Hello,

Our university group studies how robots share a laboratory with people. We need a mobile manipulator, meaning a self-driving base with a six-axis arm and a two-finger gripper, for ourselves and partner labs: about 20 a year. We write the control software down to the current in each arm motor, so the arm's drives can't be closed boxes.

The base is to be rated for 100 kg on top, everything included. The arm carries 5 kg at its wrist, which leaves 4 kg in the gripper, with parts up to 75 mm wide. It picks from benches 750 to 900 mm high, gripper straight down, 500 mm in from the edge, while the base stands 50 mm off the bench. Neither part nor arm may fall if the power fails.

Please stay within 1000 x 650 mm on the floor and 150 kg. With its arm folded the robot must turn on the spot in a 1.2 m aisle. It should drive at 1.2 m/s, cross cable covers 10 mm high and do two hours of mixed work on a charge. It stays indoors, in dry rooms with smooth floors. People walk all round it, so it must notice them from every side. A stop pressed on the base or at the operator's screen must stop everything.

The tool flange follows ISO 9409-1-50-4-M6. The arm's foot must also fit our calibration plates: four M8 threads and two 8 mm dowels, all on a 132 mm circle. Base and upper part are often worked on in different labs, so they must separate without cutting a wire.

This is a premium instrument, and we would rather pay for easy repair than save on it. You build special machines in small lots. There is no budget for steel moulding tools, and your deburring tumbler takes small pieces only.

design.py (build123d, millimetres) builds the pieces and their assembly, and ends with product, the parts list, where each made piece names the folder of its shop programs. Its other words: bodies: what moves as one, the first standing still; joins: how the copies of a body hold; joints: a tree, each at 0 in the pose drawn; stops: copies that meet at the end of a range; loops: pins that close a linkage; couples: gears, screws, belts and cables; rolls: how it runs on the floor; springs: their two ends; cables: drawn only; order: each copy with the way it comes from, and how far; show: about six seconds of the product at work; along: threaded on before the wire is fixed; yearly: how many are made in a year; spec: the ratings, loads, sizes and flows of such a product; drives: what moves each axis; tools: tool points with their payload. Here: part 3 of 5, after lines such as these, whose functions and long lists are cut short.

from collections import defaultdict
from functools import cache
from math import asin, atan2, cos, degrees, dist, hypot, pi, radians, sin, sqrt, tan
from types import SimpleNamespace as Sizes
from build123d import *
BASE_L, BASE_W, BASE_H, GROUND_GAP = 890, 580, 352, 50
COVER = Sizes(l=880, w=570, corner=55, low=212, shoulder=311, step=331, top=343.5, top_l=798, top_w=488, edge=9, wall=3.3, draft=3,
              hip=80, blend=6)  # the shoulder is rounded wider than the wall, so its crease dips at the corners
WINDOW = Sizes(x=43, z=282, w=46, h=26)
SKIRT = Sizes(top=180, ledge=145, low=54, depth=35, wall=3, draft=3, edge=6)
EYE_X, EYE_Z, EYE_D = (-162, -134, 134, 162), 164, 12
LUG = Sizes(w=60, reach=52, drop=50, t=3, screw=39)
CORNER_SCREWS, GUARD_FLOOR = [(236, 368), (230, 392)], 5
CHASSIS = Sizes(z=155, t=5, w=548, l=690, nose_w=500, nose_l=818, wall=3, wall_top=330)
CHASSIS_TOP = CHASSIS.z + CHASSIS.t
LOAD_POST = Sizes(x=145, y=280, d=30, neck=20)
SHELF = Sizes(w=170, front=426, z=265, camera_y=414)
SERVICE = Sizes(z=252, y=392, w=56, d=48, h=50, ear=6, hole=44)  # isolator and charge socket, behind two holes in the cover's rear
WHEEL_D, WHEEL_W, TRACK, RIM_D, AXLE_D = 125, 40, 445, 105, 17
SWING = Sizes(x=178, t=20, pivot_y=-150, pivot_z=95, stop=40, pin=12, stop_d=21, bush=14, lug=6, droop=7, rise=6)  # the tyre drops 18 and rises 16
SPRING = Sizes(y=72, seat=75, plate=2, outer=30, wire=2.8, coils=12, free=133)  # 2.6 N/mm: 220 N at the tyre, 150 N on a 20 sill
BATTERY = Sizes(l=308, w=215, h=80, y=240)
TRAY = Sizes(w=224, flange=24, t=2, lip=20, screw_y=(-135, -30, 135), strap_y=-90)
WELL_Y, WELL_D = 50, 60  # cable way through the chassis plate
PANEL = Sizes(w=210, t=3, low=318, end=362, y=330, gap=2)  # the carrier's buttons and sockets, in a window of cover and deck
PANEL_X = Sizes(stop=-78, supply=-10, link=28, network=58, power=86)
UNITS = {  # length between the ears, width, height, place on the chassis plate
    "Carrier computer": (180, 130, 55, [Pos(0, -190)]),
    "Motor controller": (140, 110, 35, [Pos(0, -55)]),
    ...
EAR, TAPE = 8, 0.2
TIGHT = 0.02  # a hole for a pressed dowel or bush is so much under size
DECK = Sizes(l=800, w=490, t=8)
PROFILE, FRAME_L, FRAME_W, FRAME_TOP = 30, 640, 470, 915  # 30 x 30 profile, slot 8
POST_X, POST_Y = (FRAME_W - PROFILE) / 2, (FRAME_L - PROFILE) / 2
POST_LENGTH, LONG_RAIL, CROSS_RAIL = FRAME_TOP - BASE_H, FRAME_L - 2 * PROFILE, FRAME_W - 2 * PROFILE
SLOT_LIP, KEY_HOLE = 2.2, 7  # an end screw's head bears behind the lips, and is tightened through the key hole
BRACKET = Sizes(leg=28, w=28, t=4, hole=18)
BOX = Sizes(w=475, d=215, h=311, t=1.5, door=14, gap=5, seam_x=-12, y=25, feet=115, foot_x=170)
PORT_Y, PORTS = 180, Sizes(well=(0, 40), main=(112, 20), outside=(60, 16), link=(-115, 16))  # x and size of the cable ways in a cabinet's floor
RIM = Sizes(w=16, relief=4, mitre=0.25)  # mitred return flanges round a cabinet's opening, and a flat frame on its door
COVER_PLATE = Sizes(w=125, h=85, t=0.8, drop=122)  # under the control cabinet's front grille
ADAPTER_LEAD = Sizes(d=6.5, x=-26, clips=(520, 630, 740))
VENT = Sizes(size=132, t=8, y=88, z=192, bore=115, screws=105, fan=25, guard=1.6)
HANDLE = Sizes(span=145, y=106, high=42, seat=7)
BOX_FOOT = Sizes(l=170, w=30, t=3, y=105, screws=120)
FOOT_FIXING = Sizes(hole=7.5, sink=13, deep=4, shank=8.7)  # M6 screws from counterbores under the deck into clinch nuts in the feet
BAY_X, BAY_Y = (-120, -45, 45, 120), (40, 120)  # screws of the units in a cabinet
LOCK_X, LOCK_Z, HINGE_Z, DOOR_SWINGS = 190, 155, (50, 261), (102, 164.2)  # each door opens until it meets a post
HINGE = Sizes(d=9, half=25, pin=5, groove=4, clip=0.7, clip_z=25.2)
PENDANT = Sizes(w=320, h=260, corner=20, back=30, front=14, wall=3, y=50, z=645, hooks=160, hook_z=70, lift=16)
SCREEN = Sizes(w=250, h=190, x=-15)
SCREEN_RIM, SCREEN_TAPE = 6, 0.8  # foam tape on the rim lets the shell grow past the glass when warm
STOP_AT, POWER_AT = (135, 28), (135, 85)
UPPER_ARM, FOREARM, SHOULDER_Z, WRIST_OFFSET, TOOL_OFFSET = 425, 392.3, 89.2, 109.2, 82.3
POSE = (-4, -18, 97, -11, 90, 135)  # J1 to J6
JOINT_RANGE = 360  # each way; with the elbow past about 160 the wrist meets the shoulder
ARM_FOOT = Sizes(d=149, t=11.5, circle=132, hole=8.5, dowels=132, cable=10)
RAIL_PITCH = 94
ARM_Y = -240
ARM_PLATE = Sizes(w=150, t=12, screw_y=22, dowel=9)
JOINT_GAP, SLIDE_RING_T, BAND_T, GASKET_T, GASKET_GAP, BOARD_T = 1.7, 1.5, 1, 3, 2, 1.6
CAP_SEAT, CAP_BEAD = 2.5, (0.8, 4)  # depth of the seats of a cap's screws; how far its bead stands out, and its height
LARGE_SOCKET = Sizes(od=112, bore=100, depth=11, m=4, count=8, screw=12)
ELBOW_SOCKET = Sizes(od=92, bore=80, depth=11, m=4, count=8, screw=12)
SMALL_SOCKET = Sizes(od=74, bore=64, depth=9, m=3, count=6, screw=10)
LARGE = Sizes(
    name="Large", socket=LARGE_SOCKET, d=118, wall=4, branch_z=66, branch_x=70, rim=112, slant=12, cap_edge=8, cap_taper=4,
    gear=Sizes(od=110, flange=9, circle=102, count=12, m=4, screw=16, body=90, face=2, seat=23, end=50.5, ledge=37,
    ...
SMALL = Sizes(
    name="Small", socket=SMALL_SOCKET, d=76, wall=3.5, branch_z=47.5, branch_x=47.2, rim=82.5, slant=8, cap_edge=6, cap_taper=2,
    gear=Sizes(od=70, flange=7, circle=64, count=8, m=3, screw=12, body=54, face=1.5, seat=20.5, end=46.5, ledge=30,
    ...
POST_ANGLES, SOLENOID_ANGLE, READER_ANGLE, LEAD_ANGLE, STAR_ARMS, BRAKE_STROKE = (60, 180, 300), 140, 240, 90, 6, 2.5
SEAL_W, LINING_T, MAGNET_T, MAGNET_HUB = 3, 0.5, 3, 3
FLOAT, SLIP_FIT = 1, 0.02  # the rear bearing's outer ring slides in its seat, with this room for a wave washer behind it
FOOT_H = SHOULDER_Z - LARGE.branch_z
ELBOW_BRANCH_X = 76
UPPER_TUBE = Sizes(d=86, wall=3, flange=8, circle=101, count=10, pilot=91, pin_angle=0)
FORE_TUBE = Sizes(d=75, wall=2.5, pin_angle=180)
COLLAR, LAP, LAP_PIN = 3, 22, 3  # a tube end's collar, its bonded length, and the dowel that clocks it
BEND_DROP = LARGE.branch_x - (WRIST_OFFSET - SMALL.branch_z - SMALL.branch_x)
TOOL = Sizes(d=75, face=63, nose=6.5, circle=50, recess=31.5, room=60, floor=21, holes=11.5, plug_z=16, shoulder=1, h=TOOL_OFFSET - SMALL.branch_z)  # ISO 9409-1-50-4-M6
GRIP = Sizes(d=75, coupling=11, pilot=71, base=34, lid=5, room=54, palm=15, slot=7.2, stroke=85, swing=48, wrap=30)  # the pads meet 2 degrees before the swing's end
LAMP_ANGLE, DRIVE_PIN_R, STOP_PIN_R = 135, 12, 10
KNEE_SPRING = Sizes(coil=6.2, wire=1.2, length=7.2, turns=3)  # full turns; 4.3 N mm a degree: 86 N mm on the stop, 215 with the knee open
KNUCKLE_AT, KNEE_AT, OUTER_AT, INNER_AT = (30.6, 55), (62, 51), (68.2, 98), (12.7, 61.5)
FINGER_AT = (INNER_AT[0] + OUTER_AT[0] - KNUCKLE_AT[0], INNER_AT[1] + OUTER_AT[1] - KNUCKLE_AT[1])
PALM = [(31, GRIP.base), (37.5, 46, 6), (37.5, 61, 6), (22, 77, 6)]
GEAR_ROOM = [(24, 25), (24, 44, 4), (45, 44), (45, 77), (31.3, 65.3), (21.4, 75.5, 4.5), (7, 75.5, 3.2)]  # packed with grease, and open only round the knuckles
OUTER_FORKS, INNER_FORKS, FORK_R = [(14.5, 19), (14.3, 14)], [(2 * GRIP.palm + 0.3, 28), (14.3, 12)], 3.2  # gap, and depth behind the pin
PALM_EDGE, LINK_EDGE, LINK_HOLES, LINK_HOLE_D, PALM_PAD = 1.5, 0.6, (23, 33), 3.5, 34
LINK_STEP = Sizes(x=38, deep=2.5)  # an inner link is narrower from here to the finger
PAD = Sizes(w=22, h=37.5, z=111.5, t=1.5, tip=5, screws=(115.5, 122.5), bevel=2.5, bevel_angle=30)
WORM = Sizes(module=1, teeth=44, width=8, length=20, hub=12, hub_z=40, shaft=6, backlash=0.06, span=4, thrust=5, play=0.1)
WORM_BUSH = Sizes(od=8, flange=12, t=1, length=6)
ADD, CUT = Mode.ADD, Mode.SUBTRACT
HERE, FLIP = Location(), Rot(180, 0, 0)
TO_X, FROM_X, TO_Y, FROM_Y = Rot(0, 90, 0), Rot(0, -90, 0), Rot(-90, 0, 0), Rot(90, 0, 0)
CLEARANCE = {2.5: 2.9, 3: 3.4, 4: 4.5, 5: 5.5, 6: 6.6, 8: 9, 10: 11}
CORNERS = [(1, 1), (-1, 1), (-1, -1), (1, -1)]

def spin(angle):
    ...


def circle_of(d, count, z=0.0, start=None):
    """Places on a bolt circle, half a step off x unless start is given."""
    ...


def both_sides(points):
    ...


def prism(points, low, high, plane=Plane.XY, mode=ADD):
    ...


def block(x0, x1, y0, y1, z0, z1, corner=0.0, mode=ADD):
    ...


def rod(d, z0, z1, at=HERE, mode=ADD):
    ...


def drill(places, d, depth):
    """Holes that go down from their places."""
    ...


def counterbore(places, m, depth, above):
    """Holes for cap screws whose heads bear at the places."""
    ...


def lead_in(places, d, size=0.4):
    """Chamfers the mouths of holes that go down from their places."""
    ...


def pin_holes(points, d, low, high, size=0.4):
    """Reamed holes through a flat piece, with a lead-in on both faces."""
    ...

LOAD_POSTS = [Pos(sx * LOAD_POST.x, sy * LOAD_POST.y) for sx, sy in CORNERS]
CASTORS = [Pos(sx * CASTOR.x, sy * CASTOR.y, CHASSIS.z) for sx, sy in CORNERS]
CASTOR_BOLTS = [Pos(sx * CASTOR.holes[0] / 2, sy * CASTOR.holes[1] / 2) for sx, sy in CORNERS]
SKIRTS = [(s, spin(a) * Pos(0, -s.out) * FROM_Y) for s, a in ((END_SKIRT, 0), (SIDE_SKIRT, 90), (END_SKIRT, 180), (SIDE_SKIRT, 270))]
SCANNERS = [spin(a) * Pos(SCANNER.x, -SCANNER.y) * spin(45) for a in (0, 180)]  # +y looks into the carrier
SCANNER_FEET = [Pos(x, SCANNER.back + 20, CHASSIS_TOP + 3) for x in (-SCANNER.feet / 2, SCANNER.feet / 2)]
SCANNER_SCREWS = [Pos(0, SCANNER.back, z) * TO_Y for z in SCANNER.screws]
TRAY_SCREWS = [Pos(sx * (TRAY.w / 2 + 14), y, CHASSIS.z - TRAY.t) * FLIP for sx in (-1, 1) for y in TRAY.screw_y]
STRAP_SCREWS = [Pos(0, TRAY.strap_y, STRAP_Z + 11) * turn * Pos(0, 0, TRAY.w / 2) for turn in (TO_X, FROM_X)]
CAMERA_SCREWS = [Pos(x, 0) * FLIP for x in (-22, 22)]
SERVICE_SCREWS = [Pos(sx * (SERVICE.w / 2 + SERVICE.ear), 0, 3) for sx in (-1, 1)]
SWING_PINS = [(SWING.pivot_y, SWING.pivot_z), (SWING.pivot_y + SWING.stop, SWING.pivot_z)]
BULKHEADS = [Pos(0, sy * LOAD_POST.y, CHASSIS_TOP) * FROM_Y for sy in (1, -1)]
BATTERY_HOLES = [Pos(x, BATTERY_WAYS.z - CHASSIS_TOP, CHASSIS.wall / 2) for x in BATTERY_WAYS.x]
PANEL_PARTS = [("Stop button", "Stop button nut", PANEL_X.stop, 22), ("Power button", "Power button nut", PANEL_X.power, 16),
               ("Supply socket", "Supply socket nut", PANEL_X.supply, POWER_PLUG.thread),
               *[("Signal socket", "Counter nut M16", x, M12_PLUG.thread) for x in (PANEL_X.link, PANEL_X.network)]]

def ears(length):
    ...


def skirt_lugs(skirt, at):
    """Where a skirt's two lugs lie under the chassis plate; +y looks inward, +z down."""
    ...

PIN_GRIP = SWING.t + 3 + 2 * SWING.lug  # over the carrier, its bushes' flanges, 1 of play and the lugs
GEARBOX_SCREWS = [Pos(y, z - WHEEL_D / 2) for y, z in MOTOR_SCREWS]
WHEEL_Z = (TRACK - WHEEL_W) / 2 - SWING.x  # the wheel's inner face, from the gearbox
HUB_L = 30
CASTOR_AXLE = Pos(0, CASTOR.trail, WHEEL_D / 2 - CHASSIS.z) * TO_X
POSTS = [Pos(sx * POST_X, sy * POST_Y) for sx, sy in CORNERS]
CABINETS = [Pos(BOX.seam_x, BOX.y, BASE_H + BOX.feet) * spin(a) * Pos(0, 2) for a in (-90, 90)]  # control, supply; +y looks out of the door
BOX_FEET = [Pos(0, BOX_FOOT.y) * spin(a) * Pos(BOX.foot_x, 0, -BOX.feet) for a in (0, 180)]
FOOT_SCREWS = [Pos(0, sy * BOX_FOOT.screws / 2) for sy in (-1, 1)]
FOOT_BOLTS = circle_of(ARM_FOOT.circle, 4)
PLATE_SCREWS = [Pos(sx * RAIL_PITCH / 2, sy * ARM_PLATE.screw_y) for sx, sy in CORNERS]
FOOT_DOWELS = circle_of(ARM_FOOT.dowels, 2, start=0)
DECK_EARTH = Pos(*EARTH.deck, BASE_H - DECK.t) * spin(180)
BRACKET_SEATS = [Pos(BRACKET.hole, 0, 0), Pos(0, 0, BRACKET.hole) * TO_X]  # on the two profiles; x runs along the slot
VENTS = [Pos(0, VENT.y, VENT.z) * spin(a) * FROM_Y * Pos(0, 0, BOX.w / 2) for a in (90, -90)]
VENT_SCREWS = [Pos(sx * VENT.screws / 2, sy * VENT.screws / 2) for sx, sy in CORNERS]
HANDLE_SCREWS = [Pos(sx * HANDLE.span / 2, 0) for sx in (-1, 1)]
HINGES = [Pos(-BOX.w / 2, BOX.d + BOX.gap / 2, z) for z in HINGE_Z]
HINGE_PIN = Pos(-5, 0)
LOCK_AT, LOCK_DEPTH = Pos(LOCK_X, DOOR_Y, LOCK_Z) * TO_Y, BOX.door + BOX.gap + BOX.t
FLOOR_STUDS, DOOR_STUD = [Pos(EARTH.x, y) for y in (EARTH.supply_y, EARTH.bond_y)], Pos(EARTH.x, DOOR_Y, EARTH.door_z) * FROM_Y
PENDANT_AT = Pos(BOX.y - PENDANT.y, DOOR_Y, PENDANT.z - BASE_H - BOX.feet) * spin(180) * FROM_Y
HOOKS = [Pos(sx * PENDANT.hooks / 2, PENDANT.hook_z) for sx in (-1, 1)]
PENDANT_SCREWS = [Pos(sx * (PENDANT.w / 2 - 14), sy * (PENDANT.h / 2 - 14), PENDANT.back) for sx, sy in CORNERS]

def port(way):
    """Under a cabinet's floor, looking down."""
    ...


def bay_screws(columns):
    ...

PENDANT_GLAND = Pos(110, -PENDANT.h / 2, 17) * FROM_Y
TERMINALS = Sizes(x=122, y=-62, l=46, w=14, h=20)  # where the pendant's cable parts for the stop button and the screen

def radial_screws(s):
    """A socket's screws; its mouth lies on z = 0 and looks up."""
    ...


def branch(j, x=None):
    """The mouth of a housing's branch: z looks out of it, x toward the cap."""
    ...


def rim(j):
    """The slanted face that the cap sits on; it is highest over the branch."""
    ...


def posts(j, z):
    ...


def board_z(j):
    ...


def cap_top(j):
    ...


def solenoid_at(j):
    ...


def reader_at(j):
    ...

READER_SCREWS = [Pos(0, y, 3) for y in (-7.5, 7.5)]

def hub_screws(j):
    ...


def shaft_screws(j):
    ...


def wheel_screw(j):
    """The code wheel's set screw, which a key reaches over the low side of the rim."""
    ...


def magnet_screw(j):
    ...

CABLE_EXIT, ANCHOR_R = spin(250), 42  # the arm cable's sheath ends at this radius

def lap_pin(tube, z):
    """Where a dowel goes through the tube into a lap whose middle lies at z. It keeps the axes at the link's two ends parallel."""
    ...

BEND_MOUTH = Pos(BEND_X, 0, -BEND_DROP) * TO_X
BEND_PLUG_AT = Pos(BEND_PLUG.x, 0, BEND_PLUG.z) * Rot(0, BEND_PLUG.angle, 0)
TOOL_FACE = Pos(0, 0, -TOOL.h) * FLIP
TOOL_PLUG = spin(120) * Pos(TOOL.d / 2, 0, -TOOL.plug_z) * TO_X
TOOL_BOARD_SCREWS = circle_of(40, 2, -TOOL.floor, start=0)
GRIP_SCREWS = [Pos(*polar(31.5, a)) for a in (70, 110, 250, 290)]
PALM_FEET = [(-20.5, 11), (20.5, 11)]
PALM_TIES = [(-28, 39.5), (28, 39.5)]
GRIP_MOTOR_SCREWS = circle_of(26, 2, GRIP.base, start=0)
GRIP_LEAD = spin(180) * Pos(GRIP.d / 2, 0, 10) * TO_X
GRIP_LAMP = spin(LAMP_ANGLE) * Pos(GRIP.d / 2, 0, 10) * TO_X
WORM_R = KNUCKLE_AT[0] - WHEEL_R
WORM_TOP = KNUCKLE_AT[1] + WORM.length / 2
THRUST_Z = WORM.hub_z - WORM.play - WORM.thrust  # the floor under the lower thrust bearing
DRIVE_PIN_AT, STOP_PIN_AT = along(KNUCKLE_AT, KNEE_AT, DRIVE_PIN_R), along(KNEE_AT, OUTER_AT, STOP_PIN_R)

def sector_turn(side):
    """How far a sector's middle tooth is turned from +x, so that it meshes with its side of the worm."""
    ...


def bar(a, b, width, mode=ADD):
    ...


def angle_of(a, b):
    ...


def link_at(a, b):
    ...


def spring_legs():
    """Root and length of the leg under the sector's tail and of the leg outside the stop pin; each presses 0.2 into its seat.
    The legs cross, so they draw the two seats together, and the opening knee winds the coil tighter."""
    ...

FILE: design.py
def make_knee_spring():
    s, legs = KNEE_SPRING, spring_legs()
    (top, top_tip), (low, low_tip) = ((root.position, (root * Pos(0, 0, length)).position) for root, length in legs)
    start, high = angle_of((0, 0), tuple(low)), top.Z - low.Z
    turns = s.turns + (angle_of((0, 0), tuple(top)) - start) % 360 / 360
    coils = Edge.make_helix(high / turns, high, s.coil / 2, (0, 0, low.Z)).rotate(Axis.Z, start)
    with BuildPart() as spring:
        with BuildSketch(Plane(low_tip, z_dir=low - low_tip)):
            Circle(s.wire / 2)
        sweep(path=Wire([Edge.make_line(low_tip, low), coils, Edge.make_line(top, top_tip)]))
    return spring.part


def fork_outline(x, way, thick, gap, deep):
    """The gap of a fork round the pin at x, with a flared mouth."""
    half = [(-1 - thick / 2, gap / 2 + 2), (1 - thick / 2, gap / 2), (deep, gap / 2, FORK_R)]
    return [(x + way * p[0], side * p[1], *p[2:]) for side in (-1, 1) for p in half[::-side]]


def forked_link(a, b, thick, width, forks, pins, holes=(), step=0.0):
    """A link along x from pin a to pin b; forks: the gap and its depth behind the pin, at each end. Its dowels are pressed flush."""
    length = hypot(b[0] - a[0], b[1] - a[1])
    with BuildPart() as link:
        with BuildSketch():
            bar((0, 0), (length, 0), thick)
        extrude(amount=width / 2, both=True)
        for z in (-width / 2, width / 2 - step) if step else ():
            block(LINK_STEP.x, 2 * length, -thick, thick, z, z + step, mode=CUT)
        flats = link.faces().filter_by(Axis.Z).sort_by(Axis.Z)
        chamfer(flats[0].edges() + flats[-1].edges(), LINK_EDGE)
        for (gap, deep), x, way in zip(forks, (0, length), (1, -1)):
            prism(fork_outline(x, way, thick, gap, deep), -thick, thick, Plane.XZ, CUT)
        pin_holes([(x, 0) for x in pins], 4 - TIGHT, -width / 2, width / 2)
        pin_holes([(length, 0)], 4 - TIGHT, step - width / 2, width / 2 - step)
        for x in holes:
            drill([Pos(x, 0, width / 2)], LINK_HOLE_D, width)
    return link.part


def make_outer_link():
    return forked_link(KNEE_AT, OUTER_AT, 13, 26, OUTER_FORKS, (0, STOP_PIN_R))


def make_inner_link():
    return forked_link(INNER_AT, FINGER_AT, 10, 40, INNER_FORKS, (0,), LINK_HOLES, LINK_STEP.deep)


TIP_X = GRIP.stroke / 2 + PAD.t + PAD.tip  # the fingertip's back
TIP_SCREWS = [Pos(TIP_X + 7.5, z) * TO_X for z in PAD.screws]


def make_finger():
    (x0, z0), (x1, z1), top = FINGER_AT, OUTER_AT, PAD.screws[1] + 4.5
    with BuildPart() as finger:
        prism([(x0 - 4.8, z0 - 3.5, 4), (x1 + 5, z1 - 7, 4.5), (x1 + 5, z1 + 3, 4), (TIP_X + 7.5, z0 + 5, 4), (TIP_X + 7.5, top, 1), (TIP_X, top),
               (TIP_X, z0 + 5, 3.2), (x0 - 4.8, z0 + 2, 3)], -7, 7)
        chamfer(finger.faces().filter_by(Axis.Z).edges(), LINK_EDGE)
        pin_holes([FINGER_AT, OUTER_AT], 4.05, -7, 7)
        drill(TIP_SCREWS, CLEARANCE[3], 7.5)
    return finger.part


def fingertip_blank():
    with BuildPart() as blank:
        prism([(0, -PAD.w / 2), (PAD.h, -PAD.w / 2, 3), (PAD.h, PAD.w / 2, 3), (0, PAD.w / 2)], 0, PAD.tip)
        drill([Pos(z - PAD.z, 0, PAD.tip) for z in PAD.screws], 3, PAD.tip)
    return blank.part


def make_fingertip():
    with BuildPart() as tip:
        add(fingertip_blank())
        prism([(PAD.h - PAD.bevel / tan(radians(PAD.bevel_angle)), 0), (PAD.h, 0), (PAD.h, PAD.bevel)], -PAD.w, PAD.w, Plane.XZ, CUT)
    return tip.part


def make_finger_pad():
    with BuildPart() as pad:
        block(0, PAD.h, -PAD.w / 2, PAD.w / 2, 0, PAD.t, 3)
    return pad.part


def make_palm_pad():
    with BuildPart() as pad:
        block(-PALM_PAD / 2, PALM_PAD / 2, -PAD.w / 2, PAD.w / 2, 0, PAD.t, 3)
    return pad.part


def make_palm():
    """One half; the halves meet on z = 0."""
    g, roof = GRIP, WORM_TOP + WORM.thrust + WORM_BUSH.t
    with BuildPart() as palm:
        prism(both_sides(PALM), 0, g.palm)
        chamfer(palm.faces().sort_by(Axis.Z)[-1].edges(), PALM_EDGE)
        prism(both_sides([*GEAR_ROOM, (7, roof, 1)]), 0, g.slot, mode=CUT)
        block(-7.5, 7.5, 25, roof, 0, WORM_R + 1.8, 3.2, CUT)  # room for the worm
        rod(WORM_BUSH.od, WORM_TOP, PALM[-1][1], TO_Y, CUT)  # half the seat of the bush that carries the worm's far end
        for (x, y), d in ((KNUCKLE_AT, 5.05), (INNER_AT, 4.05)):
            drill([Pos(sx * x, y, g.palm) for sx in (-1, 1)], d, g.palm)
            lead_in([at for sx in (-1, 1) for at in (Pos(sx * x, y, g.palm), Pos(sx * x, y, g.slot) * FLIP)], d)
        counterbore([Pos(*PALM_TIES[0], 10)], 3, 10, g.palm - 10)
        drill([Pos(*PALM_TIES[1]) * FLIP], 3, 10)
        drill([Pos(x, g.base, z) * FROM_Y for x, z in PALM_FEET], 3, 9)
    return palm.part


# ======== Where each copy stands, what it moves with, and the order in which it goes on
# Screws in tapped metal go in with medium thread locker; bolts have locking nuts.
PLACES, BODIES, JOINS, JOINTS, STOPS, COUPLES, LOOPS, DRIVES, SPRINGS, CABLES = defaultdict(list), defaultdict(list), [], [], [], [], [], [], [], []
UP, DOWN, SIDEWAYS = (0, 0, 1), (0, 0, -1), Location(Plane.YZ)


def point(at, *xyz):
    return [round(v, 3) for v in (at * Pos(*xyz)).position]


def heading(at, way=UP):
    return [round(v, 6) for v in (at * Pos(*way)).position - at.position]


def fit(steps, piece, places, body="base", way=UP, travel=60, join=None, **words):
    """Adds copies that come in along way (in their own coordinates), one step for each direction, and gives their names."""
    names, batches = [], defaultdict(list)
    for at in places if isinstance(places, list) else [places]:
        PLACES[piece].append(at)
        names.append(f"{piece}-{len(PLACES[piece])}")
        batches[tuple(round(v, 4) for v in heading(at, way))].append(names[-1])
        JOINS.extend([[names[-1], *join]] if join else [])
    BODIES[body] += names
    steps += [{"put": put, **(words or {"from": list(way), "travel": travel})} for way, put in batches.items()]
    return names if isinstance(places, list) else names[0]


def fit_unit(steps, parts, way=UP, travel=60):
    """The parts of one bought unit, each (piece, place, body), in one step."""
    names = [fit([], *part) for part in parts]
    steps.append({"put": names, "from": heading(parts[0][1], way), "travel": travel})
    return names


def fit_group(steps, name, inner, way=UP, travel=150, **words):
    steps += [{"group": name, "steps": inner}, {"put": ["@" + name], **(words or {"from": list(way), "travel": travel})}]


def hinge(name, on, moves, at, axis=UP, **words):
    JOINTS.append({"name": name, "type": "hinge", "on": on, "moves": moves, "at": point(at), "axis": heading(at, axis), **words})


def build_chassis(steps):
    plate = fit(steps, "Chassis plate", Pos(0, 0, CHASSIS.z))
    load_posts = fit(steps, "Load post", [Pos(0, 0, CHASSIS_TOP) * p for p in LOAD_POSTS], join=(plate, "weld"))
    for piece, at, ends in (("Side wall", Pos(LOAD_POST.x, 0) * SIDEWAYS, (0, 3)), ("Side wall", Pos(-LOAD_POST.x, 0) * SIDEWAYS, (1, 2)),
                            ("Bulkhead", Pos(0, LOAD_POST.y) * FROM_Y, (0, 1)), ("Bulkhead", Pos(0, -LOAD_POST.y) * FROM_Y, (2, 3))):
        wall = fit(steps, piece, Pos(0, 0, CHASSIS_TOP) * at, way=(0, 1, 0), travel=200, join=(plate, "weld"))
        JOINS.extend([wall, load_posts[k], "weld"] for k in ends)
    fit(steps, "Camera shelf", Pos(0, 0, SHELF.z), way=(0, -1, 0), travel=150, join=("Bulkhead-2", "weld"))
    fit(steps, "Service shelf", Pos(0, 0, SERVICE.z) * spin(180), way=(0, -1, 0), travel=150, join=("Bulkhead-1", "weld"))
    fit(steps, "Interface panel", HERE, way=(0, 1, 0), travel=150, join=("Bulkhead-1", "weld"))
    for side in (1, -1):
        middle, reach = side * (SWING.x + SWING.t / 2), (PIN_GRIP - SWING.lug) / 2
        fit(steps, "Pivot lug", [Pos(middle + x, 0) * SIDEWAYS for x in (-reach, reach)], way=(0, -1, 0), travel=100, join=(plate, "weld"))
    fit(steps, "Chassis grommet", Pos(0, WELL_Y, CHASSIS.z), travel=200)
    fit(steps, "Bulkhead grommet", [BULKHEADS[0] * p * FLIP for p in BATTERY_HOLES], way=DOWN)
    fit(steps, "Edge trim", BULKHEADS)
    for piece, nut, x, _ in PANEL_PARTS:
        fit(steps, piece, Pos(x, PANEL.y, BASE_H))
        fit(steps, nut, Pos(x, PANEL.y, BASE_H), path=[[0, 0, -35], [0, 120, 0]])
    for side, name in ((1, "left"), (-1, "right")):
        build_drive(steps, side, name, plate)
    for k, turn in enumerate((HERE, spin(180)), 1):  # before the castors, whose wheels stand under these screws
        fit(steps, "Scanner guard", turn, way=DOWN)
        fit(steps, "Button screw M5x10", [turn * Pos(-x, y, CHASSIS.z - GUARD_FLOOR) * FLIP for x, y in CORNER_SCREWS])
        group = []
        bumper = fit(group, "Corner bumper", turn)
        fit(group, "Insert M5", [turn * Pos(x, y, CHASSIS_TOP) * FLIP for x, y in CORNER_SCREWS], join=(bumper, "press"))  # knurled, and set hot
        fit_group(steps, f"bumper {k}", group, UP, 200)
        fit(steps, "Button screw M5x12", [turn * Pos(x, y, CHASSIS.z) * FLIP for x, y in CORNER_SCREWS])
    for k, at in enumerate(CASTORS, 1):
        fork, wheel = f"castor fork {k}", f"castor wheel {k}"
        fit_unit(steps, [("Castor plate", at, "base"), ("Castor fork", at, fork), ("Castor wheel", at * CASTOR_AXLE, wheel)], DOWN, 160)
        fit(steps, "Button screw M8x20", [at * p * Pos(0, 0, -3) * FLIP for p in CASTOR_BOLTS], travel=24)
        fit(steps, "Locking nut M8", [at * p * Pos(0, 0, CHASSIS.t) for p in CASTOR_BOLTS])
        hinge(f"castor swivel {k}", "base", fork, at)
        hinge(f"castor roll {k}", fork, wheel, at * CASTOR_AXLE)
    tray, at = [], Pos(0, BATTERY.y)
    fit(tray, "Battery tray", at)
    fit(tray, "Battery", at * Pos(0, 0, GROUND_GAP + TRAY.t), travel=110)
    fit(tray, "Battery strap", at)
    fit(tray, "Button screw M4x10", [at * p for p in STRAP_SCREWS])
    fit(tray, "Locking nut M4", [at * p * Pos(0, 0, -2 * TRAY.t) * FLIP for p in STRAP_SCREWS])
    fit_group(steps, "battery in its tray", tray, DOWN, 160)
    fit(steps, "Button screw M5x8", [at * p for p in TRAY_SCREWS], travel=160)

def build_drive(steps, side, name, plate):
    arm, wheel, group, tyred = f"{name} carrier", f"{name} wheel", [], []
    middle = Pos(side * (SWING.x + SWING.t / 2), 0)
    out = spin(90 - 90 * side) * SIDEWAYS  # z looks out of the carrier's side
    axle, pivot = Pos(side * SWING.x, 0, WHEEL_D / 2) * out, middle * Pos(0, *SWING_PINS[0])
    carrier = fit(group, f"{name.capitalize()} carrier", middle * SIDEWAYS, arm)
    fit(group, "Carrier bush", [pivot * out * turn * Pos(0, 0, SWING.t / 2) for turn in (HERE, FLIP)], arm, join=(carrier, "press"))
    fit(group, "Spring peg", middle * Pos(0, SPRING.y, SPRING.seat), arm, join=(carrier, "press"))
    motor = fit_unit(group, [("Gear motor", axle, arm), ("Gear motor shaft", axle, wheel)], DOWN, 80)
    fit(group, "Cap screw M6x25", [axle * p * Pos(0, 0, SWING.t - 7) for p in GEARBOX_SCREWS], arm)
    fit(group, "Wheel key", axle, wheel, way=(0, 1, 0), travel=80)
    hub = fit(tyred, "Wheel hub", axle * Pos(0, 0, WHEEL_Z) * spin(90), wheel)
    fit(tyred, "Tyre", axle * Pos(0, 0, WHEEL_Z), wheel, join=(hub, "glue"))
    fit_group(group, f"{name} tyred wheel", tyred, heading(out), 60)
    fit(group, "Wheel washer", axle * Pos(0, 0, WHEEL_Z + HUB_L), wheel)
    fit(group, "Spring washer M6", axle * Pos(0, 0, WHEEL_Z + HUB_L + 2), wheel)
    fit(group, "Button screw M6x12", axle * Pos(0, 0, WHEEL_Z + HUB_L + 2.5), wheel)
    fit(steps, "Spring peg", middle * Pos(0, SPRING.y, CHASSIS.z) * FLIP, travel=160, join=(plate, "press"))
    spring = fit(steps, "Wheel spring", middle * Pos(0, SPRING.y, SPRING.seat + SPRING.plate), way=DOWN, travel=160)
    fit_group(steps, f"{name} drive", group, DOWN)
    heads = [middle * Pos(0, *p) * out * Pos(0, 0, PIN_GRIP / 2) for p in SWING_PINS]
    pins = fit(steps, "Carrier pin", heads, travel=120)
    fit(steps, "Pin clip", [p * Pos(0, 0, -PIN_GRIP - 1.42) * spin(90) for p in heads], way=(-1, 0, 0), travel=110)
    hinge(f"{name} suspension", "base", arm, pivot, (1, 0, 0), range=[-SWING.droop, SWING.rise])
    hinge(wheel, arm, wheel, Pos(side * TRACK / 2, 0, WHEEL_D / 2), (1, 0, 0))
    STOPS.extend({"joint": f"{name} suspension", "at": end, "between": [carrier, pins[1]]} for end in (-SWING.droop, SWING.rise))
    SPRINGS.append({"copy": spring, "from": ["base", point(middle, 0, SPRING.y, CHASSIS.z - SPRING.plate)], "to": [arm, point(middle, 0, SPRING.y, SPRING.seat + SPRING.plate)]})
    DRIVES.append({"joint": wheel, "by": motor, "rated": 8, "peak": 20, "speed": 1380, "brake": True})


SERVICE_UNITS = {piece: Pos(sx * WINDOW.x, SERVICE.y, SERVICE.z + CHASSIS.wall) * spin(180) for piece, sx in (("Isolator", -1), ("Charge socket", 1))}


def build_carrier(steps):
    build_chassis(steps)
    for name, (length, _, _, places) in UNITS.items():
        places = [Pos(0, 0, CHASSIS_TOP) * at for at in places]
        fit(steps, name, places, travel=200)
        fit(steps, "Button screw M4x8", [at * p for at in places for p in ears(length)], travel=200)
    cameras = [Pos(sx * WINDOW.x, -SHELF.camera_y, SHELF.z + CHASSIS.wall) for sx in (-1, 1)]
    fit(steps, "Depth camera", cameras, travel=100)
    fit(steps, "Button screw M4x8", [at * p * Pos(0, 0, CHASSIS.wall) for at in cameras for p in CAMERA_SCREWS])
    for piece, at in SERVICE_UNITS.items():
        fit(steps, piece, at, travel=100)
        fit(steps, "Button screw M4x8", [at * p for p in SERVICE_SCREWS], travel=100)
    for k, at in enumerate(SCANNERS):
        group = []
        fit(group, "Scanner bracket", at)
        fit(group, "Laser scanner", at, way=(0, -1, 0))
        fit(group, "Button screw M5x10", [at * p * Pos(0, 0, 3) for p in SCANNER_SCREWS])
        fit(group, "Spring washer M4", [at * p for p in SCANNER_FEET], travel=150)
        fit_group(steps, f"scanner {k + 1}", group, UP, 200)
        fit(steps, "Button screw M4x8", [at * p * Pos(0, 0, 0.5) for p in SCANNER_FEET], travel=200)
    for k, (s, at) in enumerate(SKIRTS):
        group, kind, lugs = [], ("End", "Side")[k % 2], skirt_lugs(s, at)
        shell = fit(group, ("Front skirt", "Side skirt", "Rear skirt", "Side skirt")[k], at)
        fit(group, "Skirt lug", lugs, way=(0, 1, 0), join=(shell, "glue"))
        if k == 0:
            fit(group, "Ultrasonic sensor", [at * Pos(x, EYE_Z) for x in EYE_X], way=DOWN, join=(shell, "glue"))
        fit_group(steps, f"skirt {k + 1}", group, heading(at), 80)
        fit(steps, "Button screw M5x8", [p * Pos(0, LUG.screw, LUG.t) for p in lugs], travel=80)
        fit(steps, f"{kind} LED strip", ledge(at), travel=200, join=(shell, "glue"))
        fit(steps, f"{kind} diffuser", ledge(at), travel=50, join=(shell, "glue"))
    group = []
    cover = fit(group, "Top cover", HERE)
    inside = Pos(0, COVER.wall - COVER.l / 2, COVER.low) * Rot(-COVER.draft, 0, 0)
    fit(group, "Camera pane", [inside * Pos(sx * WINDOW.x, 0, WINDOW.z - COVER.low) * TO_Y for sx in (-1, 1)], join=(cover, "glue"))
    fit_group(steps, "cover", group)


def ledge(at):
    """Where the light band lies on a skirt."""
    return at * Pos(0, SKIRT.top) * TO_Y * Rot(SKIRT.draft, 0, 0) * Pos(0, SKIRT.edge, TAPE)


def build_frame(steps):
    h, rail_z, rail_x = PROFILE / 2, FRAME_TOP - PROFILE / 2, RAIL_PITCH / 2
    bars = {("Post", sx, sy): Pos(sx * POST_X, sy * POST_Y, BASE_H) for sx, sy in CORNERS}
    for s in (-1, 1):
        bars["Cross rail", s] = Pos(-CROSS_RAIL / 2, s * POST_Y, rail_z) * TO_X
        bars["Top rail", s] = Pos(s * rail_x, -LONG_RAIL / 2, rail_z) * TO_Y
        bars["Bottom rail", s] = Pos(s * POST_X, -LONG_RAIL / 2, BASE_H + h) * TO_Y
    brackets, nuts = [], defaultdict(list)
    for sx, sy in CORNERS:
        for corner, x, z, pair in (((POST_X - h, POST_Y, rail_z - h), (-sx, 0, 0), DOWN, (("Cross rail", sy), ("Post", sx, sy))),
                                   ((POST_X, POST_Y - h, BASE_H + PROFILE), (0, -sy, 0), UP, (("Bottom rail", sx), ("Post", sx, sy))),
                                   ((rail_x + h, POST_Y - h, rail_z), (0, -sy, 0), (sx, 0, 0), (("Top rail", sx), ("Cross rail", sy)))):
            brackets.append(Location(Plane((sx * corner[0], sy * corner[1], corner[2]), x_dir=x, z_dir=z)))
            for key, seat in zip(pair, BRACKET_SEATS):
                nuts[key].append(("Slot nut M6", brackets[-1] * seat))
        nuts["Top rail", sx].append(("Slot nut M8", Pos(sx * rail_x, ARM_Y + sy * ARM_PLATE.screw_y, FRAME_TOP) * spin(90)))

    def end_screws(into, key, length):
        fit(into, "Button screw M8x20", [bars[key] * end * Pos(0, 0, SLOT_LIP) for end in (FLIP, Pos(0, 0, length))])

    def put(key, way, travel=80):
        group = []
        fit(group, key[0], bars[key])
        run = Vector(*heading(bars[key]))
        for piece, at in sorted(nuts[key], key=lambda nut: nut[1].position.dot(run)):
            fit(group, piece, at, way=heading(at.inverse(), run), travel=LONG_RAIL + 20)
        if key[0] == "Top rail":
            end_screws(group, key, LONG_RAIL)
        fit_group(steps, f"{key[0].lower()} {len(PLACES[key[0]])} with nuts", group, way, travel)

    fit(steps, "Cross rail", bars["Cross rail", -1])
    for s in (-1, 1):
        put(("Top rail", s), (s, 0, 0), CROSS_RAIL / 2)
    fit(steps, "Cross rail", bars["Cross rail", 1], travel=CROSS_RAIL + 20)
    for s in (-1, 1):
        for piece, at in nuts["Cross rail", s]:
            fit(steps, piece, at, way=heading(at.inverse(), (1 if at.position.X > 0 else -1, 0, 0)), travel=CROSS_RAIL / 2)
        end_screws(steps, ("Cross rail", s), CROSS_RAIL)
    for sx, sy in CORNERS:
        put(("Post", sx, sy), DOWN)
    group = []
    deck = fit(group, "Deck", Pos(0, 0, BASE_H - DECK.t))
    earth_studs(group, [DECK_EARTH], deck, "base", "Deck earth stud", DECK.t)
    fit_group(steps, "deck with stud", group, DOWN, 60)
    fit(steps, "Countersunk screw M8x25", [p * Pos(0, 0, BASE_H - DECK.t) * FLIP for p in POSTS])
    for s in (-1, 1):
        put(("Bottom rail", s), (s, 0, 0))
    fit(steps, "Corner bracket", brackets, way=(sqrt(0.5), 0, sqrt(0.5)))
    for at in brackets:
        fit(steps, "Button screw M6x12", [at * seat * Pos(0, 0, BRACKET.t) for seat in BRACKET_SEATS], travel=70)


BAYS = ({"Supply 48 V": BAY_X[:1], "Supply 12 V": BAY_X[1:2], "Arm computer": BAY_X[2:3], "Arm safety unit": BAY_X[3:]},
        {"Inverter": BAY_X[:2], "Breaker unit": BAY_X[2:]})


def earth_studs(steps, places, sheet, body, stud="Earth stud", t=BOX.t):
    """The sheet is masked round each stud when it is coated."""
    fit(steps, stud, places, body, DOWN, 130, (sheet, "press"))
    fit(steps, "Earth terminal", [p * Pos(0, 0, t) for p in places], body, travel=30)
    fit(steps, "Locking nut M5", [p * Pos(0, 0, t + 1) for p in places], body, travel=30)


def build_cabinet(steps, name, at, bay, swing, post):
    box, door, control = [], [], bay is BAYS[0]
    floor = fit(box, "Cabinet floor", at)
    for k, place in enumerate(BOX_FEET, 1):
        group = []
        foot = fit(group, "Cabinet foot", at * place, join=(floor, "weld"))
        fit(group, "Clinch nut M6", [at * place * p * Pos(0, 0, BOX_FOOT.t) for p in FOOT_SCREWS], join=(foot, "press"))
        fit_group(box, f"{name} foot {k}", group, DOWN, 60)
    shell = fit(box, "Cabinet shell", at, join=(floor, "weld"))
    fit(box, "Cabinet roof", at, join=(shell, "weld"))
    fit(box, "Hinge pin half", [at * p for p in HINGES], way=(-1, 0, 0), join=(shell, "weld"))
    fit(box, "Cabinet grommet", at * port(PORTS.well) * FLIP, way=DOWN, travel=130)
    fittings = [("Cabinet gland", "Counter nut M16", way) for way in (PORTS.outside, PORTS.link)]
    if control:
        fittings.append(("Arm socket", "Arm socket nut", PORTS.main))
        fit(box, "Cover plate", at * VENTS[0] * Pos(0, -COVER_PLATE.drop), join=(shell, "glue"))
    else:
        fit(box, "Supply grommet", at * port(PORTS.main) * FLIP, way=DOWN, travel=130)
        fit(box, "Lead clip", [Pos(ADAPTER_LEAD.x, BOX.y + BOX.w / 2, z) * TO_Y for z in ADAPTER_LEAD.clips], join=(shell, "glue"))
    for piece, nut, way in fittings:
        fit(box, piece, at * port(way), travel=130)
        fit(box, nut, at * port(way) * Pos(0, 0, PENDANT.wall - BOX.t), path=[[0, 0, 20], heading(at, (0, 80, 0))])
    for vent in VENTS:
        exhaust = (at * vent).position.Y > BOX.y  # the front fan blows in, the rear one is turned round and blows out
        fan = Pos(0, 0, -VENT.fan) * FLIP if exhaust else HERE
        fit(box, "Fan", at * vent * Pos(0, 0, -BOX.t) * fan, path=[heading(at * vent, (0, 0, -30)), heading(at, (0, 220, 0))])
        fit(box, "Filter mat", at * vent)
        fit(box, "Filter grille", at * vent)
        fit(box, "Button screw M4x40", [at * vent * p * Pos(0, 0, VENT.t - 3) for p in VENT_SCREWS])
        fit(box, "Fan guard", at * vent * Pos(0, 0, -BOX.t - VENT.fan) * FLIP, path=[heading(at * vent, (0, 0, -15)), heading(at, (0, 220, 0))])
        fit(box, "Locking nut M4", [at * vent * p * Pos(0, 0, -BOX.t - VENT.fan - VENT.guard) * FLIP for p in VENT_SCREWS])
    earth_studs(box, [at * p for p in FLOOR_STUDS], floor, "base")
    grip = at * Pos(0, HANDLE.y, BOX.h)
    fit(box, "Cabinet handle", grip)
    fit(box, "Cap screw M5x16", [grip * p * Pos(0, 0, HANDLE.seat) for p in HANDLE_SCREWS])
    fit(box, "Locking nut M5", [grip * p * Pos(0, 0, -BOX.t) * FLIP for p in HANDLE_SCREWS])
    for piece, columns in bay.items():
        place = at * Pos(sum(columns) / len(columns), 0, BOX.t)
        fit(box, piece, place, path=[[0, 0, RIM.w + 4], heading(at, (0, 220, 0))])
        fit(box, "Button screw M4x8", [place * p * Pos(0, 0, BOX.t) for p in bay_screws(columns)], travel=130)
    fit(box, "Door seal", at * Pos(0, BOX.d, BOX.h / 2) * TO_Y, join=(shell, "glue"))
    body, tongue = f"{name} door", f"{name} lock"
    leaf = fit(door, "Cabinet door", at, body)
    fit(door, "Door rim", at * Pos(0, BOX.d + BOX.gap, BOX.h / 2) * TO_Y, body, DOWN, join=(leaf, "weld"))
    fit(door, "Hinge socket half", [at * p for p in HINGES], body, (-1, 0, 0), join=(leaf, "weld"))
    earth_studs(door, [at * DOOR_STUD], leaf, body)
    lock = fit_unit(door, [("Cam lock", at * LOCK_AT, body), ("Lock barrel", at * LOCK_AT, tongue)])
    fit(door, "Lock nut", at * LOCK_AT, body, DOWN)
    fit(door, "Lock tongue", at * LOCK_AT, tongue, DOWN)
    if control:
        fit(door, "Hanger stud", [at * PENDANT_AT * p for p in HOOKS], body)
        fit(door, "Button screw M4x8", [at * PENDANT_AT * p * Pos(0, 0, -BOX.t) * FLIP for p in HOOKS], body)
    hinge(body, "base", body, at * HINGES[0] * HINGE_PIN, range=[0, swing], after={tongue: 90}, holds_by="hand")
    hinge(tongue, body, tongue, at * LOCK_AT, range=[0, 90], holds_by=lock)
    STOPS.append({"joint": body, "at": swing, "between": [leaf, post]})
    STOPS.extend({"joint": tongue, "at": end, "between": lock} for end in (0, 90))
    fit_group(box, f"{name} door", door, path=[[0, 0, 35], heading(at, (0, 60, 0))])
    fit(box, "Hinge clip", [at * p * HINGE_PIN * Pos(0, 0, HINGE.clip_z) for p in HINGES], way=(-1, 0, 0))
    fit_group(steps, name, box, path=[[0, 0, 35], heading(at, (0, 300, 0))])
    fit(steps, "Button screw M6x12", [at * foot * p * Pos(0, 0, FOOT_FIXING.deep - DECK.t) * FLIP for foot in BOX_FEET for p in FOOT_SCREWS])


def build_pendant(steps):
    group, shell, at, body = [], [], CABINETS[0] * PENDANT_AT, "control cabinet door"
    front = fit(group, "Pendant front", at, body)
    tape = fit(group, "Screen tape", at * Pos(SCREEN.x, 0), body, DOWN, join=(front, "glue"))
    fit(group, "Touch screen", at * Pos(SCREEN.x, 0, -SCREEN_TAPE), body, DOWN, join=(tape, "glue"))
    for piece, place in (("Stop button", STOP_AT), ("Power button", POWER_AT)):
        seat = at * Pos(*place, PENDANT.back + PENDANT.front)
        fit(group, piece, seat, body)
        fit(group, f"{piece} nut", seat, body, DOWN)
    back = fit(shell, "Pendant back", at, body)
    fit(shell, "Pendant gland", at * PENDANT_GLAND, body)
    fit(shell, "Gland nut", at * PENDANT_GLAND, body, DOWN)
    fit(shell, "Pendant terminals", at * Pos(TERMINALS.x, TERMINALS.y, PENDANT.wall), body, join=(back, "glue"))
    fit_group(group, "pendant back with gland", shell, heading(at, DOWN), 60)
    fit(group, "Pendant screw", [at * p * FLIP * Pos(0, 0, 2.5) for p in PENDANT_SCREWS], body)
    fit_group(steps, "pendant", group, path=[[0, 0, PENDANT.lift], [60, 0, 0]])
    JOINS.extend([back, f"Hanger stud-{k}", "snap"] for k in (1, 2))


def build_joint(steps, j, name, piece, at, hub_at, case, output, angle):
    """Builds a joint in its housing, up to the board. case and output: the bodies of housing and hub."""
    g, size, rotor, core, shaft, drive = j.gear, j.name, f"{name} rotor", [], [], []
    part = lambda word: f"{size} {word}"
    shell = fit(steps, piece, at, case)
    seat = at * Pos(0, 0, j.bearing_z - FLOAT)
    fit(steps, part("bearing spring"), seat * Pos(0, 0, j.bearing_w), case, DOWN, 100)
    stator = fit(steps, part("stator"), at, case, DOWN, 100, (shell, "glue"))
    reducer = [("circular spline", case), ("flexspline", output), ("wave generator", rotor), ("crossed roller outer ring", case),
               ("crossed roller inner ring", output), ("input bearing", case), ("input seal", case), ("output seal", case)]
    spline, cup, wave, *_ = fit_unit(core, [(part(word), hub_at if body == output else at, body) for word, body in reducer])
    spindle = fit(core, part("motor shaft"), at, rotor)
    fit(core, f"Cap screw M{g.hub_m}x{g.hub_screw}", [at * p for p in shaft_screws(j)], rotor, travel=70)
    magnets = fit(core, part("rotor"), at, rotor, join=(spindle, "glue"))
    _, inner = fit_unit(core, [(part("bearing outer ring"), seat, case), (part("bearing inner ring"), seat, rotor)])
    JOINS.append([inner, spindle, "press"])
    fit_group(steps, f"{name} gear", core, heading(at, DOWN), 130)
    fit(steps, f"Cap screw M{g.m}x{g.screw}", [at * p * FLIP for p in circle_of(g.circle, g.count, g.seat - g.flange)], case)
    hub = fit(shaft, part("hub"), hub_at, output)
    fit(shaft, part("cable bush"), hub_at, output, DOWN, join=(hub, "press"))
    fit(shaft, part("cable tube"), hub_at, output, join=(hub, "press"))
    fit_group(steps, f"{name} output", shaft, heading(at, DOWN), 130)
    fit(steps, f"Cap screw M{g.m}x{g.out_screw}", [hub_at * p for p in hub_screws(j)], output)
    coil = fit_unit(steps, [(part("brake solenoid"), at * solenoid_at(j), case), (part("brake pin"), at * solenoid_at(j), f"{name} brake pin")])
    fit(steps, part("encoder wheel"), at, rotor)
    fit(steps, "Encoder set screw", at * wheel_screw(j), rotor)
    fit(steps, "Encoder reader", at * reader_at(j), case)
    fit(steps, "Button screw M3x8", [at * reader_at(j) * p for p in READER_SCREWS], case)
    z, stack = j.floor + j.wheel_h, []
    for layer, t, body in ((part("thrust washer"), j.washer, rotor), (part("brake lining"), LINING_T, rotor), (part("brake star"), j.star_t, f"{name} star"),
                           (part("brake lining"), LINING_T, rotor), (part("thrust washer"), j.washer, rotor),
                           ("Wave spring" if j is LARGE else "Wave washer", j.spring_h, rotor), (part("circlip"), j.clip, rotor)):
        stack.append(fit(steps, layer, at * Pos(0, 0, z), body))
        z += t
    fit(steps, part("magnet ring"), at, output)
    fit(steps, "Encoder set screw", at * magnet_screw(j), output)
    fit(steps, f"Standoff M3x{j.posts[0]}", [at * p for p in posts(j, j.floor)], case)
    board = fit(drive, part("drive board"), at * Pos(0, 0, board_z(j)), case)
    fit(drive, part("tube guide"), at * Pos(0, 0, board_z(j)), case, DOWN, join=(board, "glue"))
    fit(drive, part("mouth ring"), at * Pos(0, 0, board_z(j) + BOARD_T), case, join=(board, "glue"))
    fit_group(steps, f"{name} board", drive, heading(at), 60)
    fit(steps, f"Standoff M3x{j.posts[1]}", [at * p for p in posts(j, board_z(j) + BOARD_T)], case)
    rides = name in ("base", "shoulder")  # these two housings turn on their own hubs
    hinge(name, *((output, case) if rides else (case, output)), at, range=[-JOINT_RANGE - angle, JOINT_RANGE - angle])
    hinge(rotor, case, rotor, at)
    hinge(f"{name} star slip", rotor, f"{name} star", at, holds_by=[stack[3], stack[2]])  # the star slips between its linings to soften a stop
    JOINTS.append({"name": f"{name} brake", "type": "slide", "on": case, "moves": f"{name} brake pin", "at": point(at * solenoid_at(j)), "axis": heading(at), "range": [0, BRAKE_STROKE]})
    STOPS.extend({"joint": f"{name} brake", "at": end, "between": coil} for end in (0, BRAKE_STROKE))
    COUPLES.append({"follows": rotor, "drive": name, "ratio": -101 if rides else 101, "between": [wave, spline if rides else cup], "unit": True})
    rated, peak = (67, 150) if j is LARGE else (7.8, 28)
    DRIVES.append({"joint": name, "by": [stator, magnets], "rated": rated, "peak": peak, "speed": 180, "brake": True})
    DRIVES.append({"joint": f"{name} brake", "by": coil, "rated": 1, "peak": 3, "speed": 100})


def close_joint(steps, j, at, case):
    """The cap goes on when the links are joined and the harness is plugged to the top of the board."""
    fit(steps, f"{j.name} gasket", at * rim(j), case, heading(rim(j).inverse()))
    fit(steps, f"{j.name} cap", at, case)
    fit(steps, "Sealing washer", [at * p for p in posts(j, cap_top(j) - CAP_SEAT)], case)
    fit(steps, "Button screw M3x6", [at * p for p in posts(j, cap_top(j) - CAP_SEAT + 0.5)], case)


def plug_in(steps, s, band_piece, mouth, body):
    """The screws of a socket, and the elastic band that is stretched open over them."""
    fit(steps, f"Countersunk screw M{s.m}x{s.screw}", [mouth * p for p in radial_screws(s)], body, travel=20)
    fit(steps, band_piece, mouth, body, in_place="opened")


FOOT_AT = Pos(0, ARM_Y, FRAME_TOP + ARM_PLATE.t)
FOOT_MOUTH = FOOT_AT * Pos(0, 0, FOOT_H)
J1 = FOOT_MOUTH * spin(180 + POSE[0])
J2 = J1 * branch(LARGE) * spin(POSE[1])
J3 = J2 * Pos(UPPER_ARM, 0) * spin(180)
BEND_AT = J2 * Pos(UPPER_ARM, 0) * spin(POSE[2])
J4 = BEND_AT * Pos(FOREARM, 0, SMALL.branch_z - BEND_DROP) * Rot(0, 180, 0)
J5 = J4 * spin(POSE[3]) * branch(SMALL).inverse()
J6 = J5 * spin(POSE[4]) * branch(SMALL).inverse()
HOUSINGS = [(LARGE, J1, "shoulder link"), (LARGE, J2, "upper arm"), (LARGE, J3, "upper arm"), (SMALL, J4, "forearm"), (SMALL, J5, "wrist 1 link"), (SMALL, J6, "wrist 2 link")]
TOOL_AT = J6 * spin(POSE[5])
COUPLING_AT = TOOL_AT * TOOL_FACE
GRIP_AT = COUPLING_AT * Pos(0, 0, GRIP.coupling)
UPPER_STRAPS = [J2 * Pos(x, 0, LARGE.branch_z) * TO_X * spin(-90) for x in (118, 290)]
FORE_STRAPS = [BEND_AT * Pos(x, 0, -BEND_DROP) * TO_X * spin(-90) for x in (160, 305)]


def build_arm(steps):
    build_joint(steps, LARGE, "base", "Base housing", J1, FOOT_MOUTH, "shoulder link", "base", POSE[0])
    group, mouth = [], J1 * branch(LARGE)
    build_joint(group, LARGE, "shoulder", "Shoulder housing", J2, mouth, "upper arm", "shoulder link", POSE[1])
    fit_group(steps, "shoulder joint", group, heading(mouth))
    plug_in(steps, LARGE_SOCKET, "Large band", mouth, "shoulder link")
    fit(group, "Large slide ring", mouth * Pos(0, 0, 0.1), "shoulder link", DOWN)

    group, low, high = [], J2 * branch(LARGE), J3 * branch(LARGE, ELBOW_BRANCH_X)
    tube = fit(group, "Upper arm tube", low * Pos(0, 0, UPPER_TUBE.flange), "upper arm")
    for piece, at, collar in (("Upper arm flange", low, UPPER_TUBE.flange), ("Upper arm end", high, COLLAR)):
        end = fit(group, piece, at, "upper arm", DOWN, join=(tube, "glue"))
        fit(group, "Dowel 3x6", at * lap_pin(UPPER_TUBE, collar + LAP / 2) * Pos(0, 0, -6), "upper arm", join=(end, "press"))
    fit_group(steps, "upper arm tube", group, heading(low))
    fit(steps, "Cap screw M4x16", [low * p for p in circle_of(UPPER_TUBE.circle, UPPER_TUBE.count, UPPER_TUBE.flange)], "upper arm")
    group = []
    build_joint(group, LARGE, "elbow", "Elbow housing", J3, BEND_AT, "upper arm", "forearm", POSE[2])
    fit(group, "Large slide ring", BEND_AT * Pos(0, 0, 0.1), "forearm", DOWN)
    bend = fit(group, "Elbow bend", BEND_AT, "forearm", DOWN)
    fit(group, "Hole plug", BEND_AT * BEND_PLUG_AT, "forearm", join=(bend, "snap"))
    plug_in(group, LARGE_SOCKET, "Large band", BEND_AT, "forearm")
    fit_group(steps, "elbow joint", group, heading(low))
    plug_in(steps, ELBOW_SOCKET, "Elbow band", high, "upper arm")

    group, mouths = [], [BEND_AT * BEND_MOUTH, J4 * branch(SMALL)]
    tube = fit(group, "Forearm tube", mouths[0] * Pos(0, 0, COLLAR), "forearm")
    for at in mouths:
        end = fit(group, "Forearm end", at, "forearm", DOWN, join=(tube, "glue"))
        fit(group, "Dowel 3x6", at * lap_pin(FORE_TUBE, COLLAR + LAP / 2) * Pos(0, 0, -6), "forearm", join=(end, "press"))
    fit_group(steps, "forearm tube", group, heading(mouths[0]))
    plug_in(steps, SMALL_SOCKET, "Small band", mouths[0], "forearm")
    links = ("forearm", "wrist 1 link", "wrist 2 link", "hand")
    for k, (at, hub_at) in enumerate(((J4, J5 * branch(SMALL)), (J5, J6 * branch(SMALL)), (J6, TOOL_AT))):
        group = []
        build_joint(group, SMALL, f"wrist {k + 1}", "Wrist housing", at, hub_at, links[k], links[k + 1], POSE[3 + k])
        fit_group(steps, f"wrist {k + 1} joint", group, heading(at * branch(SMALL), DOWN))
        plug_in(steps, SMALL_SOCKET, "Small band", at * branch(SMALL), links[k])
        fit(steps, "Small slide ring", hub_at * Pos(0, 0, 0.1), links[k + 1], DOWN)
    group = []
    fit(group, "Tool flange", TOOL_AT, "hand")
    fit(group, "Tool board", TOOL_AT, "hand")
    fit(group, "Button screw M3x8", [TOOL_AT * p * Pos(0, 0, 3.6) for p in TOOL_BOARD_SCREWS], "hand")
    fit(group, "Tool socket", TOOL_AT * TOOL_PLUG, "hand")
    fit_group(steps, "tool flange", group, heading(TOOL_AT, DOWN))
    plug_in(steps, SMALL_SOCKET, "Small band", TOOL_AT, "hand")
    for joint in HOUSINGS[1:]:
        close_joint(steps, *joint)


def build_gripper(steps):
    at, hand, case = GRIP_AT, [], []
    sides = {"right": at * FROM_Y, "left": at * spin(180) * FROM_Y}

    def thrust_bearing(place, way):
        fit_unit(hand, [("Thrust bearing shaft washer", place, "worm"), ("Thrust bearing housing washer", place, "hand")], way)

    base = fit(hand, "Gripper base", at, "hand")
    fit(hand, "Status lamp", at * GRIP_LAMP, "hand", join=(base, "glue"))
    fit(hand, "Gripper socket", at * GRIP_LEAD, "hand")
    motor = fit_unit(hand, [("Gripper motor", at, "hand"), ("Gripper motor shaft", at, "worm")], DOWN, 80)
    fit(hand, "Countersunk screw M3x10", [at * p for p in GRIP_MOTOR_SCREWS], "hand")
    thrust_bearing(at * Pos(0, 0, THRUST_Z + WORM.thrust) * FLIP, DOWN)
    fit(hand, "Worm key", at, "worm", (1, 0, 0))
    worm = fit(hand, "Worm", at, "worm")
    thrust_bearing(at * Pos(0, 0, WORM_TOP), UP)
    palm = fit(case, "Palm", sides["right"], "hand")
    fit(case, "Worm bush", at * Pos(0, 0, WORM_TOP + WORM.thrust), "hand", (0, 1, 0))
    for name, flat in sides.items():
        group, crank, side = [], f"{name} knuckle", 1 if name == "right" else -1
        gear = fit(group, f"{name.capitalize()} sector", flat * Pos(*KNUCKLE_AT) * spin(sector_turn(side)), crank)
        pins = [fit(group, "Dowel 5x30", flat * Pos(*KNUCKLE_AT, -15), crank, join=(gear, "press")),
                fit(group, "Dowel 4x14", flat * Pos(*DRIVE_PIN_AT, -7), crank, join=(gear, "press"))]
        plates = [fit(group, "Knuckle", flat * Pos(0, 0, z), crank, way) for z, way in ((WORM.width / 2, UP), (-WORM.width / 2 - 3, DOWN))]
        JOINS.extend([plate, pin, "press"] for plate in plates for pin in pins)
        knee, outer = flat * Pos(*KNEE_AT), f"{name} outer link"
        spring = fit(group, "Knee spring", knee, crank, (1, 0, 0))
        link = fit(group, "Outer link", flat * link_at(KNEE_AT, OUTER_AT), outer, (1, 0, 0))
        _, stop = fit(group, "Dowel 4x26", [flat * Pos(*p, -13) for p in (KNEE_AT, STOP_PIN_AT)], outer, join=(link, "press"))
        hinge(f"{name} knee", crank, outer, knee, range=[-GRIP.wrap, 0], after={"gripper": GRIP.wrap * WORM.teeth})
        STOPS.extend({"joint": f"{name} knee", "at": end, "between": [stop, plates[0]]} for end in (-GRIP.wrap, 0))
        tips = [point(knee * root, 0, 0, length) for root, length in spring_legs()]
        SPRINGS.append({"copy": spring, "from": [crank, tips[0]], "to": [outer, tips[1]]})
        fit_group(case, f"{name} crank", group, path=[heading(sides["right"], (0, 0, -60))])
        hinge(crank, "hand", crank, flat * Pos(*KNUCKLE_AT))
        COUPLES.append({"follows": crank, "drive": "gripper", "ratio": 1 / WORM.teeth, "between": [gear, worm]})
        hinge(f"{name} finger", outer, f"{name} finger", flat * Pos(*OUTER_AT))
        hinge(f"{name} inner link", "hand", f"{name} inner link", flat * Pos(*INNER_AT))
        LOOPS.append({"between": [f"{name} inner link", f"{name} finger"], "at": point(flat, *FINGER_AT), "axis": heading(flat)})
    hinge("gripper", "hand", "worm", at, range=[0, GRIP.swing * WORM.teeth])
    DRIVES.append({"joint": "gripper", "by": motor, "rated": 0.5, "peak": 1.7, "speed": 3600})  # the worm locks itself
    fit(case, "Palm", sides["left"], "hand")
    fit(case, "Cap screw M3x16", [flat * Pos(*PALM_TIES[0], 10) for flat in sides.values()], "hand")
    fit_group(hand, "palms with cranks", case, heading(at), 50)
    hand[-1].update(lead=pi * WORM.module, at=point(at))  # the worm is screwed in between the two throats
    fit(hand, "Cap screw M3x10", [at * Pos(x, sy * y, GRIP.base - GRIP.lid) * FLIP for x, y in PALM_FEET for sy in (-1, 1)], "hand")
    fit(hand, "Palm pad", at * Pos(0, 0, PALM[-1][1]), "hand", join=(palm, "glue"))
    for name, flat in sides.items():
        group, finger, inner = [], f"{name} finger", f"{name} inner link"
        link = fit(hand, "Inner link", flat * link_at(INNER_AT, FINGER_AT), inner, path=[heading(flat, (0, 60, 0))])
        fit(hand, "Dowel 4x12", [flat * Pos(*INNER_AT) * turn * Pos(0, 0, 8) for turn in (HERE, FLIP)], inner, join=(link, "press"))
        tip_at = flat * Location(Plane((TIP_X, PAD.z, 0), x_dir=(0, 1, 0), z_dir=(-1, 0, 0)))
        fit(group, "Finger", flat, finger)
        tip = fit(group, "Fingertip", tip_at, finger)
        fit(group, "Cap screw M3x12", [flat * p for p in TIP_SCREWS], finger)
        fit(group, "Finger pad", tip_at * Pos(0, 0, PAD.tip), finger, join=(tip, "glue"))
        fit_group(hand, finger, group, heading(at))
        fit(hand, "Dowel 4x35", flat * Pos(*FINGER_AT, -17.5), inner, join=(link, "press"))
        fit(hand, "Dowel 4x26", flat * Pos(*OUTER_AT, -13), f"{name} outer link", join=(link.replace("Inner", "Outer"), "press"))
    group = []
    coupling = fit(group, "Coupling", COUPLING_AT, "hand")
    fit(group, "Dowel 6x12", COUPLING_AT * Pos(0, TOOL.circle / 2, -5.5), "hand", DOWN, join=(coupling, "press"))
    fit_group(steps, "coupling with dowel", group, heading(COUPLING_AT), 60)
    fit(steps, "Cap screw M6x12", [COUPLING_AT * p for p in circle_of(TOOL.circle, 4, 4)], "hand")
    fit_group(steps, "gripper", hand, heading(at), 60)
    fit(steps, "Cap screw M4x30", [at * p * Pos(0, 0, 22) for p in GRIP_SCREWS], "hand", travel=160)
    fit(steps, "Gripper plug", at * GRIP_LEAD, "hand")

def build_robot():
    steps, works, foot, arm = [], [], [], []
    build_carrier(steps)
    build_frame(works)
    for cabinet in zip(("control cabinet", "supply cabinet"), CABINETS, BAYS, DOOR_SWINGS, ("Post-1", "Post-3")):
        build_cabinet(works, *cabinet)
    fit_group(steps, "upper works", works)
    fit(steps, "Button screw M10x25", [p * Pos(0, 0, BASE_H) for p in LOAD_POSTS])
    fit(steps, "Supply plug", Pos(PANEL_X.supply, PANEL.y, BASE_H))
    fit(steps, "Signal plug", [Pos(x, PANEL.y, BASE_H) for x in (PANEL_X.link, PANEL_X.network)])
    adapter = fit(steps, "Mains adapter", SWITCH_AT, travel=40, join=("Cabinet roof-1", "glue"))  # both on self-adhesive hook-and-loop pads
    fit(steps, "Network switch", SWITCH_AT * Pos(0, 0, 36), travel=30, join=(adapter, "glue"))
    plate = fit(steps, "Arm plate", Pos(0, ARM_Y, FRAME_TOP))
    fit(steps, "Countersunk screw M8x20", [FOOT_AT * p for p in PLATE_SCREWS])
    fit(steps, "Dowel 8x20", [FOOT_AT * p * Pos(0, 0, -ARM_PLATE.dowel) for p in FOOT_DOWELS], join=(plate, "press"))
    # The foot is bolted down alone; the arm then plugs into it, and the cable's cores go up through the base joint.
    fit(foot, "Arm foot", FOOT_AT)
    fit(foot, "Cable anchor", FOOT_AT * CABLE_EXIT, way=DOWN)
    fit_group(steps, "foot with cable", foot)
    fit(steps, "Washer M8", [FOOT_AT * p * Pos(0, 0, ARM_FOOT.t) for p in FOOT_BOLTS])
    fit(steps, "Cap screw M8x25", [FOOT_AT * p * Pos(0, 0, ARM_FOOT.t + 1.6) for p in FOOT_BOLTS])
    fit(steps, "Large slide ring", FOOT_MOUTH * Pos(0, 0, 0.1))
    build_arm(arm)
    fit_group(steps, "arm", arm)
    plug_in(steps, LARGE_SOCKET, "Large band", FOOT_MOUTH, "base")
    close_joint(steps, *HOUSINGS[0])
    fit(steps, "Arm plug", CABINETS[0] * port(PORTS.main), path=[[0, 0, -11], [150, 0, 0]])
    build_gripper(steps)
    fit(steps, "Upper arm strap", UPPER_STRAPS, "upper arm", join=("Upper arm tube-1", "tie"), in_place="wound")
    fit(steps, "Forearm strap", FORE_STRAPS, "forearm", join=("Forearm tube-1", "tie"), in_place="wound")
    fit(steps, "Cable tie", [Pos(-POST_X, -POST_Y, z) for z in (420, 825)], join=("Post-3", "tie"), in_place="tied")
    build_pendant(steps)
    return steps


SWITCH_AT = Pos(22, 40, BASE_H + BOX.feet + BOX.h)
ORDER = build_robot()


# ======== Cables. The cores of a sheathed cable are drawn as one
EARTH_COLOUR = "#9acd32"


def run(body, at, corners, radius):
    """Points along straight lengths between the corners, joined by bends of that radius."""
    line = [Vector(*c) for c in corners]
    ways = [(b - a).normalized() for a, b in zip(line, line[1:])]
    spots = [(line[0], ways[0])]
    for corner, a, b in zip(line[1:], ways, ways[1:]):
        back = radius * tan(radians(a.get_angle(b)) / 2)
        spots += [(corner - a * back, a), (corner + b * back, b)]
    spots.append((line[-1], ways[-1]))
    return [[body, point(at, *p), heading(at, way)] for k, (p, way) in enumerate(spots) if k == 0 or (p - spots[k - 1][0]).length > 0.5]


def backward(points):
    return [[body, p, [-v for v in way]] for body, p, way in reversed(points)]


def cable(d, colour, *runs):
    CABLES.append({"d": d, "finish": f"{colour} rubber", "through": sum(runs, [])})


def lead(d, colour, corners, at=HERE, body="base"):
    cable(d, colour, run(body, at, corners, 3.2 * d))


def pair(d, corners, apart, at=HERE, body="base"):
    """A red and a black core, side by side."""
    for colour, side in (("red", 0.5), ("black", -0.5)):
        lead(d, colour, [Vector(*c) + Vector(*apart) * side for c in corners], at, body)
